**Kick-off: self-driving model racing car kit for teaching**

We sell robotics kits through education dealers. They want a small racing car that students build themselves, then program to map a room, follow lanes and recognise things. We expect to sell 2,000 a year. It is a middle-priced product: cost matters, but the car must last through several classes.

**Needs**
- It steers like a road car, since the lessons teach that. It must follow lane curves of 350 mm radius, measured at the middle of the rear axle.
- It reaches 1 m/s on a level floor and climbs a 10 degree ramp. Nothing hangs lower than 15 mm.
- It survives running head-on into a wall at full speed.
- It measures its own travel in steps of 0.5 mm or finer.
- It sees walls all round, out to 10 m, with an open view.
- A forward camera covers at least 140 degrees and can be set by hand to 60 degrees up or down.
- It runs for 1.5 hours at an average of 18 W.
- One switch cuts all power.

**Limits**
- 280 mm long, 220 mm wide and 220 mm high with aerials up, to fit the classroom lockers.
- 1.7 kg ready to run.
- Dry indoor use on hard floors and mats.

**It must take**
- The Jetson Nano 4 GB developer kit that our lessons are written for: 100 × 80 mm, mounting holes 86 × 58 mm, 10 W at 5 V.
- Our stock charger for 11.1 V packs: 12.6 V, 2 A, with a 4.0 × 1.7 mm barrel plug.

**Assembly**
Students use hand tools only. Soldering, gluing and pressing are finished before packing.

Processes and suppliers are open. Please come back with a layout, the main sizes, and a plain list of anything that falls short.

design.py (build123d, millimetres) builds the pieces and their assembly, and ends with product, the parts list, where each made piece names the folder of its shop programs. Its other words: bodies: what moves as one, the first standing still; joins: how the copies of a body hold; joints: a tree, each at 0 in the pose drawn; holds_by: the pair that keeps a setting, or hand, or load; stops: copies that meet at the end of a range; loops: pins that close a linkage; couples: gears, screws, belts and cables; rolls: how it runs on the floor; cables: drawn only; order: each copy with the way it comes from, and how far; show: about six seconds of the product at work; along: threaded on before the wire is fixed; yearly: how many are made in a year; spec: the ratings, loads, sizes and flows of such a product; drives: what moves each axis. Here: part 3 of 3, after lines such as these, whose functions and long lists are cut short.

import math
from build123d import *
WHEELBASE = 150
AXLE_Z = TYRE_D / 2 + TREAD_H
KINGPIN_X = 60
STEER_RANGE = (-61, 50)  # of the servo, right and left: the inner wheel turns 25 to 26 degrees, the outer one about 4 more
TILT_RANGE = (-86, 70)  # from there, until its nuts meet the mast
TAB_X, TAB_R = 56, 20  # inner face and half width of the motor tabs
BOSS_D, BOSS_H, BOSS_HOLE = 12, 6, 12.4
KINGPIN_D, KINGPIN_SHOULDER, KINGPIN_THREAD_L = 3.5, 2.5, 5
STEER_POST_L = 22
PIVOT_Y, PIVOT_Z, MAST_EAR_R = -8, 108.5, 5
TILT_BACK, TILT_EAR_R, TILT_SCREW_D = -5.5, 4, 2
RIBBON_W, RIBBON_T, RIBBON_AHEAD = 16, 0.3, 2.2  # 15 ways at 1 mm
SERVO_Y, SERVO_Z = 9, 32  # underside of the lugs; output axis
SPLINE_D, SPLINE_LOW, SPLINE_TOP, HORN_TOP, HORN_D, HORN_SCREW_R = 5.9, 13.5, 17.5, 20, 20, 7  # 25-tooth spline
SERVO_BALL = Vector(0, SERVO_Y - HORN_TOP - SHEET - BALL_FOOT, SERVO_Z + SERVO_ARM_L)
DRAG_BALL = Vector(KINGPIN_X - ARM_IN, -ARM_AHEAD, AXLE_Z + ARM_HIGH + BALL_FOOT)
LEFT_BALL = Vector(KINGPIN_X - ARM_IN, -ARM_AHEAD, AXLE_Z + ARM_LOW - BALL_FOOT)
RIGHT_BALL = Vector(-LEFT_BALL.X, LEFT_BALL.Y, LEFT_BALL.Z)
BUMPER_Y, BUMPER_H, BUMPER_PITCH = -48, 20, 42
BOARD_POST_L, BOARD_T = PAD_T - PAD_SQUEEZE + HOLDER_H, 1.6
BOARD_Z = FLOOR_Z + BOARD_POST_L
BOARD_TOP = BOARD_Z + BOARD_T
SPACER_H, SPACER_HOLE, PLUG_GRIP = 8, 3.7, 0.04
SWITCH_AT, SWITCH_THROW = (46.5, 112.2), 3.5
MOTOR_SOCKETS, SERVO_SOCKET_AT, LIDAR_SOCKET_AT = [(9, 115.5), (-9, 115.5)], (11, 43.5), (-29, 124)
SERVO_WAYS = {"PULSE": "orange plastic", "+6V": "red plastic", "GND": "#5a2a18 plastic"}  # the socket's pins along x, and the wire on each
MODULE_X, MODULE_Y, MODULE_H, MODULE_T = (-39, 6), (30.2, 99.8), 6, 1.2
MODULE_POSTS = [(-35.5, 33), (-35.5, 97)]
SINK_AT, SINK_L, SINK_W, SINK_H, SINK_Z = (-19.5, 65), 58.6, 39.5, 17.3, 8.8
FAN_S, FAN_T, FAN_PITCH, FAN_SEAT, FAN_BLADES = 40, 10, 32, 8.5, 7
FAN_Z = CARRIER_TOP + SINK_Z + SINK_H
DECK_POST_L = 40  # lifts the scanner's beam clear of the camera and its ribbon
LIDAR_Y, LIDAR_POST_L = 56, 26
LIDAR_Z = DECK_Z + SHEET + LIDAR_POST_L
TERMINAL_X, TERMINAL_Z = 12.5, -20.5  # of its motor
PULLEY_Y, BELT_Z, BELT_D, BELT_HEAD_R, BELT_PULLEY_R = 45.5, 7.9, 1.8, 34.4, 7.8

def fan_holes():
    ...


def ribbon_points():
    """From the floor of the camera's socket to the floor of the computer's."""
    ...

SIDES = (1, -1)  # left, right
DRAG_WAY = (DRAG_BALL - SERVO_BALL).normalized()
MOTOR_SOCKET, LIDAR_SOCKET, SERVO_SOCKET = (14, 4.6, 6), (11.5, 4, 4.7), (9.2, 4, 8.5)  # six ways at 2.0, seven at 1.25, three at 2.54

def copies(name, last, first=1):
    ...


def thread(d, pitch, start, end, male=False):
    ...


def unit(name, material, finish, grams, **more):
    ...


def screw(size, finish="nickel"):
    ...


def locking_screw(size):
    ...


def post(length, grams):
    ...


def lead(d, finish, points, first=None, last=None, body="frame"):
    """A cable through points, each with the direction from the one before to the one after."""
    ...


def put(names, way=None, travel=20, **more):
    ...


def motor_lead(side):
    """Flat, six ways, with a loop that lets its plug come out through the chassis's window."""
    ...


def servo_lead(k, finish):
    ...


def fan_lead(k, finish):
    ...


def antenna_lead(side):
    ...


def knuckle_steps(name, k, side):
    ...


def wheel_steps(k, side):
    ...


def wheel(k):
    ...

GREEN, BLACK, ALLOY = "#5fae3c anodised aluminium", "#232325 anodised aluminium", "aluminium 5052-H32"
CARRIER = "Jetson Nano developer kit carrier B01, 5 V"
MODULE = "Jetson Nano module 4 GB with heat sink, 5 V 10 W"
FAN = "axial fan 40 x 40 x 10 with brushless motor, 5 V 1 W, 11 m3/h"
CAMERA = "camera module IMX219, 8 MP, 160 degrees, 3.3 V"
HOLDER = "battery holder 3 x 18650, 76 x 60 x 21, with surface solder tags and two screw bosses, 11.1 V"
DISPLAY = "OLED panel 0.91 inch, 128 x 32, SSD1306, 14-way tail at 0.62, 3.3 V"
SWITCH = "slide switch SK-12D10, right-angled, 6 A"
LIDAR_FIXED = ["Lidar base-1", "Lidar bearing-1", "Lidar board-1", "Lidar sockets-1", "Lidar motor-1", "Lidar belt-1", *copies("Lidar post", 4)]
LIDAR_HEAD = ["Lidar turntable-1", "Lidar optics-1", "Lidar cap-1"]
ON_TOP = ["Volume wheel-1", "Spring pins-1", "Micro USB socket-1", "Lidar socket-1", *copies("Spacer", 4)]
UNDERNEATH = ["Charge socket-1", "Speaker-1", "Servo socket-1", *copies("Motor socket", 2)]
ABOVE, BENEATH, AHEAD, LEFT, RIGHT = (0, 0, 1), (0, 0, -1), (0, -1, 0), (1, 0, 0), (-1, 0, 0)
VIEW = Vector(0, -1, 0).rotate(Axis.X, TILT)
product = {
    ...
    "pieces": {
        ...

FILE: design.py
        "Port inserts": unit(CARRIER, "PBT", "black plastic", 2),
        "Carrier pins": unit(CARRIER, "brass", "brass", 3, threads=[thread(2.5, 0.45, (x, y, MODULE_H), (x, y, 0.5)) for x, y in MODULE_POSTS]),
        "Carrier sockets": unit(CARRIER, "PBT", "white plastic", 1),
        "Computer module": unit(MODULE, "FR4", "#232a24 plastic", 17),
        "Heat sink": unit(MODULE, "aluminium", BLACK, 50, threads=[thread(2.5, 0.45, (x, y, SINK_H), (x, y, SINK_H - 3.5)) for x, y in fan_holes()]),
        "Memory card": unit("microSD card 64 GB", "plastic", "#c8281e plastic", 0.3),
        "Radio card": unit("M.2 2230 radio card, 2.4 and 5 GHz, 3.3 V", "FR4", "nickel", 3),
        "Antenna plug": unit("coaxial plug MHF4, on the end of an antenna socket's pigtail", "brass", "gold", 0.05),
        "Fan frame": unit(FAN, "PBT-GF30", "black plastic", 9),
        "Fan rotor": unit(FAN, "PBT-GF30", "black plastic", 6),
        "Fan plug": unit("fan plug, four ways at 2.54", "PA6", "white plastic", 0.4),
        "Camera": unit(CAMERA, "FR4", "black plastic", 8),
        "Camera lens": unit(CAMERA, "glass", "#30343c glass", 0.3),
        "Camera ribbon": unit("flat flexible cable, 15 ways at 1 mm, 160 long", "tinned copper in PET film", "white plastic", 1.5, flexible=True),
        "Cell holder": unit(HOLDER, "PA6", "black plastic", 19),
        "Cell contacts": unit(HOLDER, "spring steel, nickel plated", "nickel", 3, flexible=True),
        "Cell": {"bought": "CELL 18650", "finish": "#e8a8c0 plastic", "grams": 46},
        "Power switch": unit(SWITCH, "steel", "nickel", 1.5),
        "Switch slider": unit(SWITCH, "acetal", "black plastic", 0.3),
        "Charge socket": unit("barrel socket 4.0 x 1.7 for boards, 11.5 long, three legs, 24 V 3 A", "PBT", "black plastic", 0.7),
        "Speaker": unit("board loudspeaker 22 x 8.5, 32 ohm, 0.5 W", "PBT", "black plastic", 5),
        "Volume wheel": unit("thumbwheel potentiometer 15 mm, 10k", "acetal", "black plastic", 0.8),
        "Display": unit(DISPLAY, "glass", "#10141c glass", 1.2),
        "Display flex": unit(DISPLAY, "copper in polyimide film", "#b8741c plastic", 0.05, flexible=True),
        "Display tape": unit("double-sided foam tape 18 x 10 x 0.8", "foam", "black foam", 0.05),
        "Spring pins": unit("spring pin connector 2 x 5 at 2.54, surface mount, cupped tips, 7.6 free, 6.6 at work, 2 mm stroke, 3 A a pin", "brass", "brass", 0.9),
        "Micro USB socket": unit("micro USB socket, type B, surface mount", "steel", "nickel", 0.3),
        "Micro USB plug": unit("micro USB plug, type B, upright, for boards", "steel", "nickel", 0.5),
        "USB plug": unit("USB plug, type A, upright, for boards", "steel", "nickel", 2),
        "Motor socket": unit("wire-to-board socket, six ways at 2.0, upright, 3 A", "PA6", "white plastic", 0.4),
        "Motor plug": unit("wire-to-board plug, six ways at 2.0, 3 A", "PA6", "white plastic", 0.4),
        "Lidar socket": unit("wire-to-board socket, seven ways at 1.25, upright, 1 A", "PA6", "white plastic", 0.2),
        "Lidar plug": unit("wire-to-board plug, seven ways at 1.25, 1 A", "PA6", "white plastic", 0.2),
        "Servo socket": unit("shrouded servo socket with keyway, three ways at 2.54, upright, 3 A", "PA6", "black plastic", 0.4),
        "Servo plug": unit("servo plug with key rib, three ways at 2.54, 3 A", "PA6", "black plastic", 0.4),
        "Antenna": unit("stub antenna 2.4 and 5 GHz, 50 long, SMA", "TPE", "black plastic", 4.5, threads=[thread(6.35, 0.706, (0, 0, 5), (0, 0, 9.4))]),
        "Antenna socket": unit("SMA bulkhead socket with pigtail", "brass", "gold", 3, threads=[thread(6.35, 0.706, (0, 0, -0.5), (0, 0, 9.4), True)]),
        "Antenna nut": unit("SMA nut 1/4-36 with washer", "brass", "gold", 0.8, threads=[thread(6.35, 0.706, (0, 0, 0), (0, 0, 2.7))]),
        "Steering post": post(STEER_POST_L, 3.2),
        "Bumper post": post(BUMPER_H, 2.8),
        "Board post": post(BOARD_POST_L, 3.9),
        "Deck post": unit("male-female hexagon standoff M2.5 x 40 + 6, 4.7 across flats, brass", "brass", "brass", 6.5,
                          threads=[thread(2.5, 0.45, (0, 0, 0), (0, 0, -6), True), thread(2.5, 0.45, (0, 0, DECK_POST_L), (0, 0, DECK_POST_L - 7))]),
        "Spacer": unit("solder-on spacer M2.5 x 8, steel, tinned", "steel", "tin", 1, threads=[thread(2.5, 0.45, (0, 0, SPACER_H), (0, 0, -1.4))]),
        "Kingpin": unit("shoulder screw 3.5 x 2.5, thread-forming 2.5 x 5, cross recess", "steel", "nickel", 0.6,
                        threads=[thread(2.5, -0.45, (0, 0, -KINGPIN_SHOULDER), (0, 0, -KINGPIN_SHOULDER - KINGPIN_THREAD_L), True)]),
        "Thumb screw": unit("knurled thumb screw M2 x 5, head 5.6 x 4", "steel", "nickel", 0.9, threads=[thread(TILT_SCREW_D, 0.4, (0, 0, 0), (0, 0, -5), True)]),
        "Friction washer": unit("self-adhesive rubber washer 2.2 x 8 x 0.8, 50 Shore A", "rubber EPDM", "black rubber", 0.05),
        "Holder screw": {"bought": "TAPPING 2.2x6.5", "finish": "nickel"},
        "Set screw": {"bought": "ISO4026 M3x4 with locking patch", "finish": "blackened steel"},
        "Motor screw": locking_screw("M3x5"),
        "Horn screw": locking_screw("M3x6"),
        **{name: screw("M3x10") for name in ("Servo screw", "Lid screw")},
        **{name: screw("M3x6") for name in ("Floor screw", "Plate screw", "Bumper screw", "Board screw")},
        **{name: screw("M2.5x6") for name in ("Deck screw", "Lidar screw")},
        **{name: screw("M2.5x12") for name in ("Servo link screw", "Fan screw")},
        "Bracket screw": screw("M3x8"),
        "Arm screw": locking_screw("M2x5"),
        "Left link screw": screw("M2.5x22"),
        "Right link screw": screw("M2.5x16"),
        "Module screw": screw("M2.5x5"),
        "Radio screw": screw("M2x3"),
        "Camera screw": screw("M2x8", "blackened steel"),
        "Wheel screw": locking_screw("M4x8"),  # the hexagon carries the torque
        **{name: {"bought": "ISO10511 M3", "finish": "nickel"} for name in ("Lid nut", "Servo nut", "Bracket nut")},
        "Camera nut": {"bought": "ISO4032 M2", "finish": "blackened steel"},
        "Link nut": {"bought": "ISO10511 M2.5", "finish": "nickel"},
        "Wheel nut": {"bought": "ISO10511 M4", "finish": "nickel"},
    },
    "bodies": {
        "frame": ["Chassis-1"],
        "left rear wheel": [*wheel(3), "Motor shaft-1", "Coupler-1", "Set screw-1", "Wheel screw-1"],
        "right rear wheel": [*wheel(4), "Motor shaft-2", "Coupler-2", "Set screw-2", "Wheel screw-2"],
        "servo arm": ["Servo output-1", "Servo horn-1", "Servo arm-1", "Horn screw-1", *copies("Arm screw", 2), "Ball-1", "Servo link screw-1", "Link nut-1"],
        "drag link": ["Drag rod-1", "Ball end-1", "Ball end-2"],
        "tie link": ["Tie rod-1", "Ball end-3", "Ball end-4"],
        "left knuckle": ["Left knuckle-1", "Large bearing outer ring-1", "Small bearing outer ring-1", "Kingpin-1", "Kingpin-3", "Ball-2", "Ball-3", "Left link screw-1", "Link nut-2"],
        "right knuckle": ["Right knuckle-1", "Large bearing outer ring-2", "Small bearing outer ring-2", "Kingpin-2", "Kingpin-4", "Ball-4", "Right link screw-1", "Link nut-3"],
        **{f"{name} front wheel": [*wheel(k), f"Stub axle-{k}", f"Wheel hub-{k}", f"Large bearing inner ring-{k}", f"Small bearing inner ring-{k}", f"Wheel nut-{k}"] for k, name in ((1, "left"), (2, "right"))},
        "lidar head": LIDAR_HEAD,
        "lidar pulley": ["Lidar pulley-1"],
        "fan rotor": ["Fan rotor-1"],
        "camera": ["Tilt plate-1", "Camera insulator-1", "Camera-1", "Camera lens-1", *copies("Camera screw", 4), *copies("Camera nut", 4), *copies("Thumb screw", 2), *copies("Friction washer", 2)],
        "switch slider": ["Switch slider-1"],
    },
    "joins": [
        *[[name, "Controller board-1", "solder"] for name in [*ON_TOP, *UNDERNEATH, "Cell contacts-1", "Power switch-1", "Display flex-1"]],
        *[["Display tape-1", name, "glue"] for name in ("Controller board-1", "Display-1")],
        *[[name, "Tilt plate-1", "glue"] for name in copies("Friction washer", 2)],
        *[[name, "USB bridge-1", "solder"] for name in ("USB plug-1", "Micro USB plug-1")],
        *[[f"Tyre-{k}", f"Rim-{k}", "glue"] for k in range(1, 5)],  # cyanoacrylate under both beads, on the rim's unpainted bed
        *[[f"{size} bearing outer ring-{k}", f"{name} knuckle-1", "press"] for size in ("Large", "Small") for k, name in ((1, "Left"), (2, "Right"))],
        # The plugs and the card are held by their sockets' spring contacts, the ribbon by its socket's latch
        *[[f"Motor plug-{k}", f"Motor socket-{k}", "press"] for k in (1, 2)],
        ["Lidar plug-1", "Lidar socket-1", "press"], ["Servo plug-1", "Servo socket-1", "press"], ["Fan plug-1", "Carrier sockets-1", "press"],
        ["USB plug-1", "Carrier ports-1", "press"], ["Micro USB plug-1", "Micro USB socket-1", "press"], ["Memory card-1", "Carrier ports-1", "press"],
        ["Camera ribbon-1", "Carrier sockets-1", "press"], *[[name, "Radio card-1", "press"] for name in copies("Antenna plug", 2)],
    ],

    "joints": [
        {"name": "left rear wheel", "type": "hinge", "on": "frame", "moves": "left rear wheel", "at": [TAB_X, WHEELBASE, AXLE_Z], "axis": [1, 0, 0]},
        {"name": "right rear wheel", "type": "hinge", "on": "frame", "moves": "right rear wheel", "at": [-TAB_X, WHEELBASE, AXLE_Z], "axis": [1, 0, 0]},
        {"name": "steer", "type": "hinge", "on": "frame", "moves": "servo arm", "at": [0, SERVO_Y - SPLINE_LOW, SERVO_Z], "axis": [0, 1, 0], "range": list(STEER_RANGE)},
        {"name": "drag link", "type": "ball", "on": "servo arm", "moves": "drag link", "at": list(SERVO_BALL), "axis": [0, 1, 0]},
        {"name": "left kingpin", "type": "hinge", "on": "frame", "moves": "left knuckle", "at": [KINGPIN_X, 0, AXLE_Z], "axis": [0, 0, 1]},
        {"name": "right kingpin", "type": "hinge", "on": "frame", "moves": "right knuckle", "at": [-KINGPIN_X, 0, AXLE_Z], "axis": [0, 0, 1]},
        {"name": "tie link", "type": "hinge", "on": "left knuckle", "moves": "tie link", "at": list(LEFT_BALL), "axis": [0, 0, 1]},
        {"name": "left front wheel", "type": "hinge", "on": "left knuckle", "moves": "left front wheel", "at": [KINGPIN_X, 0, AXLE_Z], "axis": [1, 0, 0]},
        {"name": "right front wheel", "type": "hinge", "on": "right knuckle", "moves": "right front wheel", "at": [-KINGPIN_X, 0, AXLE_Z], "axis": [1, 0, 0]},
        {"name": "scan", "type": "hinge", "on": "frame", "moves": "lidar head", "at": [0, LIDAR_Y, LIDAR_Z + 2], "axis": [0, 0, 1]},
        {"name": "lidar pulley", "type": "hinge", "on": "frame", "moves": "lidar pulley", "at": [0, LIDAR_Y + PULLEY_Y, LIDAR_Z], "axis": [0, 0, 1]},
        {"name": "fan", "type": "hinge", "on": "frame", "moves": "fan rotor", "at": [*SINK_AT, FAN_Z + FAN_T / 2], "axis": [0, 0, 1]},
        {"name": "camera tilt", "type": "hinge", "on": "frame", "moves": "camera", "at": [0, PIVOT_Y, PIVOT_Z], "axis": [1, 0, 0], "range": list(TILT_RANGE), "holds_by": ["Friction washer-1", "Steering plate-1"]},
        {"name": "power", "type": "slide", "on": "frame", "moves": "switch slider", "at": [*SWITCH_AT, BOARD_Z - 3], "axis": [0, -1, 0], "range": [0, SWITCH_THROW], "holds_by": ["Switch slider-1", "Power switch-1"]},
    ],
    "stops": [{"joint": "power", "at": at, "between": ["Switch slider-1", "Power switch-1"]} for at in (0, SWITCH_THROW)],
    "loops": [
        {"between": ["drag link", "left knuckle"], "type": "ball", "at": list(DRAG_BALL), "axis": [0, 0, 1]},
        {"between": ["tie link", "right knuckle"], "at": list(RIGHT_BALL), "axis": [0, 0, 1]},
    ],
    "couples": [{"follows": "lidar pulley", "drive": "scan", "between": ["Lidar pulley-1", "Lidar turntable-1"], "belt": "Lidar belt-1"}],
    "drives": [
        *[{"joint": f"{name} rear wheel", "by": [f"Gear motor-{k}", f"Motor shaft-{k}"], "rated": 0.076, "peak": 0.285, "speed": 526 * 6} for k, name in ((1, "left"), (2, "right"))],
        {"joint": "steer", "by": ["Servo-1", "Servo output-1"], "rated": 0.29, "peak": 0.88, "speed": 350},
        {"joint": "scan", "by": ["Lidar motor-1", "Lidar pulley-1"], "rated": 0.005, "peak": 0.025, "speed": 5.5 * 360},
        {"joint": "fan", "by": ["Fan frame-1", "Fan rotor-1"], "rated": 0.0005, "peak": 0.001, "speed": 5000 * 6},
    ],
    "rolls": {"along": [0, -1, 0], "wheels": [["left front wheel", "Tyre-1"], ["right front wheel", "Tyre-2"], ["left rear wheel", "Tyre-3"], ["right rear wheel", "Tyre-4"]]},
    # Rails, all from three 18650 cells (15 A type; 11.1 V, 12.6 V full) through the 12 A fuse, the two protection transistors (cut-off 13 A) and the main transistor (all 30 V, 6 milliohm, gates 20 V).
    # The slide switch carries only that transistor's gate current, 0.1 mA, and so stops everything. With every rail at its peak the cells give 10.1 A, and 11.1 A when they are down to 9 V.
    #   11.1 V, 2 x 1.2 A running, 2 x 2.9 A peak: two DRV8871 bridges (3.6 A, set to chop at 2.9 A) -> two six-way leads -> gear motors; their encoders take 3.3 V and answer the RP2040 on the same leads
    #   6 V, 3 A: step-down converter -> three-way lead -> servo, with its pulse from the RP2040 through 1k
    #   5.1 V, 5 A: step-down converter -> two plus and two ground spring pins -> computer (fan by its own lead, camera by the ribbon, radio by two coaxial leads); -> seven-way lead -> lidar -> its motor
    #   3.3 V, 0.8 A: linear regulator -> RP2040, IMU, current monitor, display, microphones and their amplifier; the USB bridge joins the board's hub to the computer
    "cables": [
        *[motor_lead(side) for side in SIDES],
        *[servo_lead(k, finish) for k, finish in enumerate(SERVO_WAYS.values(), -1)],
        *[fan_lead(k, finish) for k, finish in ((1, "black plastic"), (0, "red plastic"), (-1, "yellow plastic"))],
        *[antenna_lead(side) for side in SIDES],
        lead(3.4, "black rubber", [(-8, LIDAR_Y + 10, LIDAR_Z - 9.5), (-22, 72, LIDAR_Z - 10.7), (-33, 90, LIDAR_Z - 14.2), (-36, 110, LIDAR_Z - 18.7), (-35, 123, LIDAR_Z - 30.2), (-30, 125, 68), (*LIDAR_SOCKET_AT, BOARD_TOP + LIDAR_SOCKET[2] + 2)], (-1, 0.1, 0), BENEATH),
        *[lead(1, finish, [(17 + side, LIDAR_Y + 26, LIDAR_Z - 10), (15.5 + side, 86, LIDAR_Z - 14.2), *way, (side * TERMINAL_X, LIDAR_Y + PULLEY_Y - 1, LIDAR_Z + TERMINAL_Z)], (0, 1, -0.3), (0, 1, 0))
          for side, finish, way in ((1, "red plastic", [(14, 92, LIDAR_Z - 19.7)]), (-1, "black plastic", [(8, 88, LIDAR_Z - 20.2), (-6, 90, LIDAR_Z - 21.7)]))],
        lead(RIBBON_T, "white plastic", ribbon_points(), body="camera"),  # the conductors of the camera ribbon
    ],
    "order": [
        put("Chassis-1"),
        *[put([f"Gear motor-{k}", f"Motor encoder-{k}", f"Motor shaft-{k}"], path=[[-side * (BOSS_H + 0.3), 0, 0], [0, 45, 0]]) for k, side in ((1, 1), (2, -1))],
        put(copies("Motor screw", 6), LEFT), put(copies("Motor screw", 12, 7), RIGHT),
        put("Coupler-1", LEFT), put("Coupler-2", RIGHT), put(copies("Set screw", 2), ABOVE),
        put("Motor lid-1", ABOVE, 50), put(copies("Lid screw", 2), BENEATH), put(copies("Lid nut", 2), ABOVE),
        {"group": "servo", "steps": [
            put(["Servo-1", "Servo output-1"]), put(copies("Servo bracket", 2), (0, 1, 0), 40), put(copies("Servo screw", 4), AHEAD), put(copies("Servo nut", 4), (0, 1, 0), 30),
            put("Servo horn-1", AHEAD), put("Servo arm-1", AHEAD), put(["Horn screw-1", *copies("Arm screw", 2)], AHEAD)]},
        put("@servo", ABOVE, 40), put(copies("Bracket screw", 4), BENEATH), put(copies("Bracket nut", 4), ABOVE),
        put(copies("Steering post", 4) + copies("Bumper post", 3) + copies("Board post", 4), ABOVE), put(copies("Floor screw", 11), BENEATH),
        {"group": "left knuckle", "steps": knuckle_steps("Left", 1, 1)}, put("@left knuckle", LEFT, 30),
        {"group": "right knuckle", "steps": knuckle_steps("Right", 2, -1)}, put("@right knuckle", RIGHT, 30),
        put(copies("Kingpin", 2), BENEATH),
        {"group": "tie link", "steps": [put("Tie rod-1"), put(["Ball end-3", "Ball-3"], LEFT), put(["Ball end-4", "Ball-4"], RIGHT)]},
        put("@tie link", path=[[0, -12, 0], [0, 0, 40]]),
        {"group": "drag link", "steps": [put("Drag rod-1"), put(["Ball end-1", "Ball-1"], -DRAG_WAY), put(["Ball end-2", "Ball-2"], DRAG_WAY)]},
        put("@drag link", ABOVE, 30),
        put("Servo link screw-1", AHEAD), put("Link nut-1", path=[[0, 4, 0], [0, 0, 20]]), put(["Left link screw-1", "Right link screw-1"], ABOVE, 30), put(copies("Link nut", 3, 2), BENEATH),
        put("Steering plate-1", ABOVE, 30), put(copies("Plate screw", 4) + copies("Kingpin", 4, 3), ABOVE),
        put("Bumper-1", ABOVE, 30), put("Bumper plate-1", ABOVE), put(copies("Bumper screw", 3), ABOVE),
        put("Cell pad-1", ABOVE, 50),
        {"group": "controller", "steps": [
            put("Controller board-1"), put(ON_TOP, ABOVE), put(UNDERNEATH, BENEATH),
            put("Display tape-1", ABOVE), put(["Display-1", "Display flex-1"], ABOVE),  # the tail is soldered first, and the glass folded over onto the tape
            put(["Cell holder-1", "Cell contacts-1"], BENEATH), put(copies("Holder screw", 2), ABOVE), put(["Power switch-1", "Switch slider-1"], BENEATH),
            put(copies("Antenna socket", 2), BENEATH), put(copies("Antenna nut", 2), ABOVE), put(copies("Cell", 3), BENEATH, 30)]},
        put("@controller", ABOVE, 60), put(copies("Board screw", 4), ABOVE),
        # To change the cells, these three plugs and the camera ribbon are pulled, and the whole stack comes off at the four floor screws of its posts
        put([*copies("Motor plug", 2), "Servo plug-1"], BENEATH, 30),
        {"group": "computer", "steps": [
            put(["Carrier-1", "Carrier ports-1", "USB tongues-1", "Port inserts-1", "Carrier pins-1", "Carrier sockets-1"]),
            put("Radio card-1", path=[[0, 4, 0], [0, 0, 25]]), put("Radio screw-1", ABOVE), put("Memory card-1", RIGHT)]},
        put("@computer", ABOVE, 30), put(copies("Deck post", 4), ABOVE, 30), put(copies("Antenna plug", 2), ABOVE),  # while the radio card still lies open
        put(["Computer module-1", "Heat sink-1"], path=[[-5, 0, 0], [0, 0, 40]]), put(copies("Module screw", 2), ABOVE, 30),
        put(["Fan frame-1", "Fan rotor-1"], ABOVE), put(copies("Fan screw", 2), ABOVE), put("Fan plug-1", ABOVE, 30),
        {"group": "bridge", "steps": [put("USB bridge-1"), put(["USB plug-1", "Micro USB plug-1"], RIGHT)]},
        put("@bridge", LEFT, 25),
        {"group": "camera", "steps": [
            put("Tilt plate-1"), put("Friction washer-1", LEFT), put("Friction washer-2", RIGHT),
            put("Camera insulator-1", VIEW), put(["Camera-1", "Camera lens-1"], VIEW), put(copies("Camera screw", 4), VIEW, 25), put(copies("Camera nut", 4), -VIEW)]},
        put("@camera", AHEAD), put("Thumb screw-1", LEFT), put("Thumb screw-2", RIGHT),
        put("Camera ribbon-1", in_place="threaded"),  # laid over the mast by hand and latched at both ends
        {"group": "lidar", "steps": [put([*LIDAR_FIXED, *LIDAR_HEAD, "Lidar pulley-1"]), put("Deck-1", BENEATH), put(copies("Lidar screw", 4), BENEATH)]},
        put("@lidar", ABOVE, 60), put(copies("Deck screw", 2), path=[[0, 0, 8], [30, 0, 0]]), put(copies("Deck screw", 4, 3), ABOVE, 60), put("Lidar plug-1", ABOVE), put(copies("Antenna", 2), ABOVE),
        put("Wheel hub-1", LEFT), put("Wheel hub-2", RIGHT),
        *[step for k, side in ((1, 1), (2, -1), (3, 1), (4, -1)) for step in wheel_steps(k, side)],
        put(["Wheel nut-1", "Wheel screw-1"], LEFT), put(["Wheel nut-2", "Wheel screw-2"], RIGHT),
    ],
    "show": [
        {"move": {"roll": 150, "scan": 540, "fan": 1440}, "seconds": 1.5, "steady": True},
        {"move": {"steer": STEER_RANGE[1], "roll": 190, "scan": 900, "fan": 2400}, "seconds": 1},
        {"move": {"steer": STEER_RANGE[0], "roll": 230, "scan": 1440, "fan": 3840}, "seconds": 1.5},
        {"move": {"steer": 0, "camera tilt": 20, "roll": 300, "scan": 1800, "fan": 4800}, "seconds": 1},
        {"move": {"camera tilt": 0, "roll": 400, "scan": 2160, "fan": 5760}, "seconds": 1},
    ],
    "spec": {"size": [194, 243, 155], "grams": 1400, "volts": 11.1, "watts": 18, "run_hours": 1.5},
}
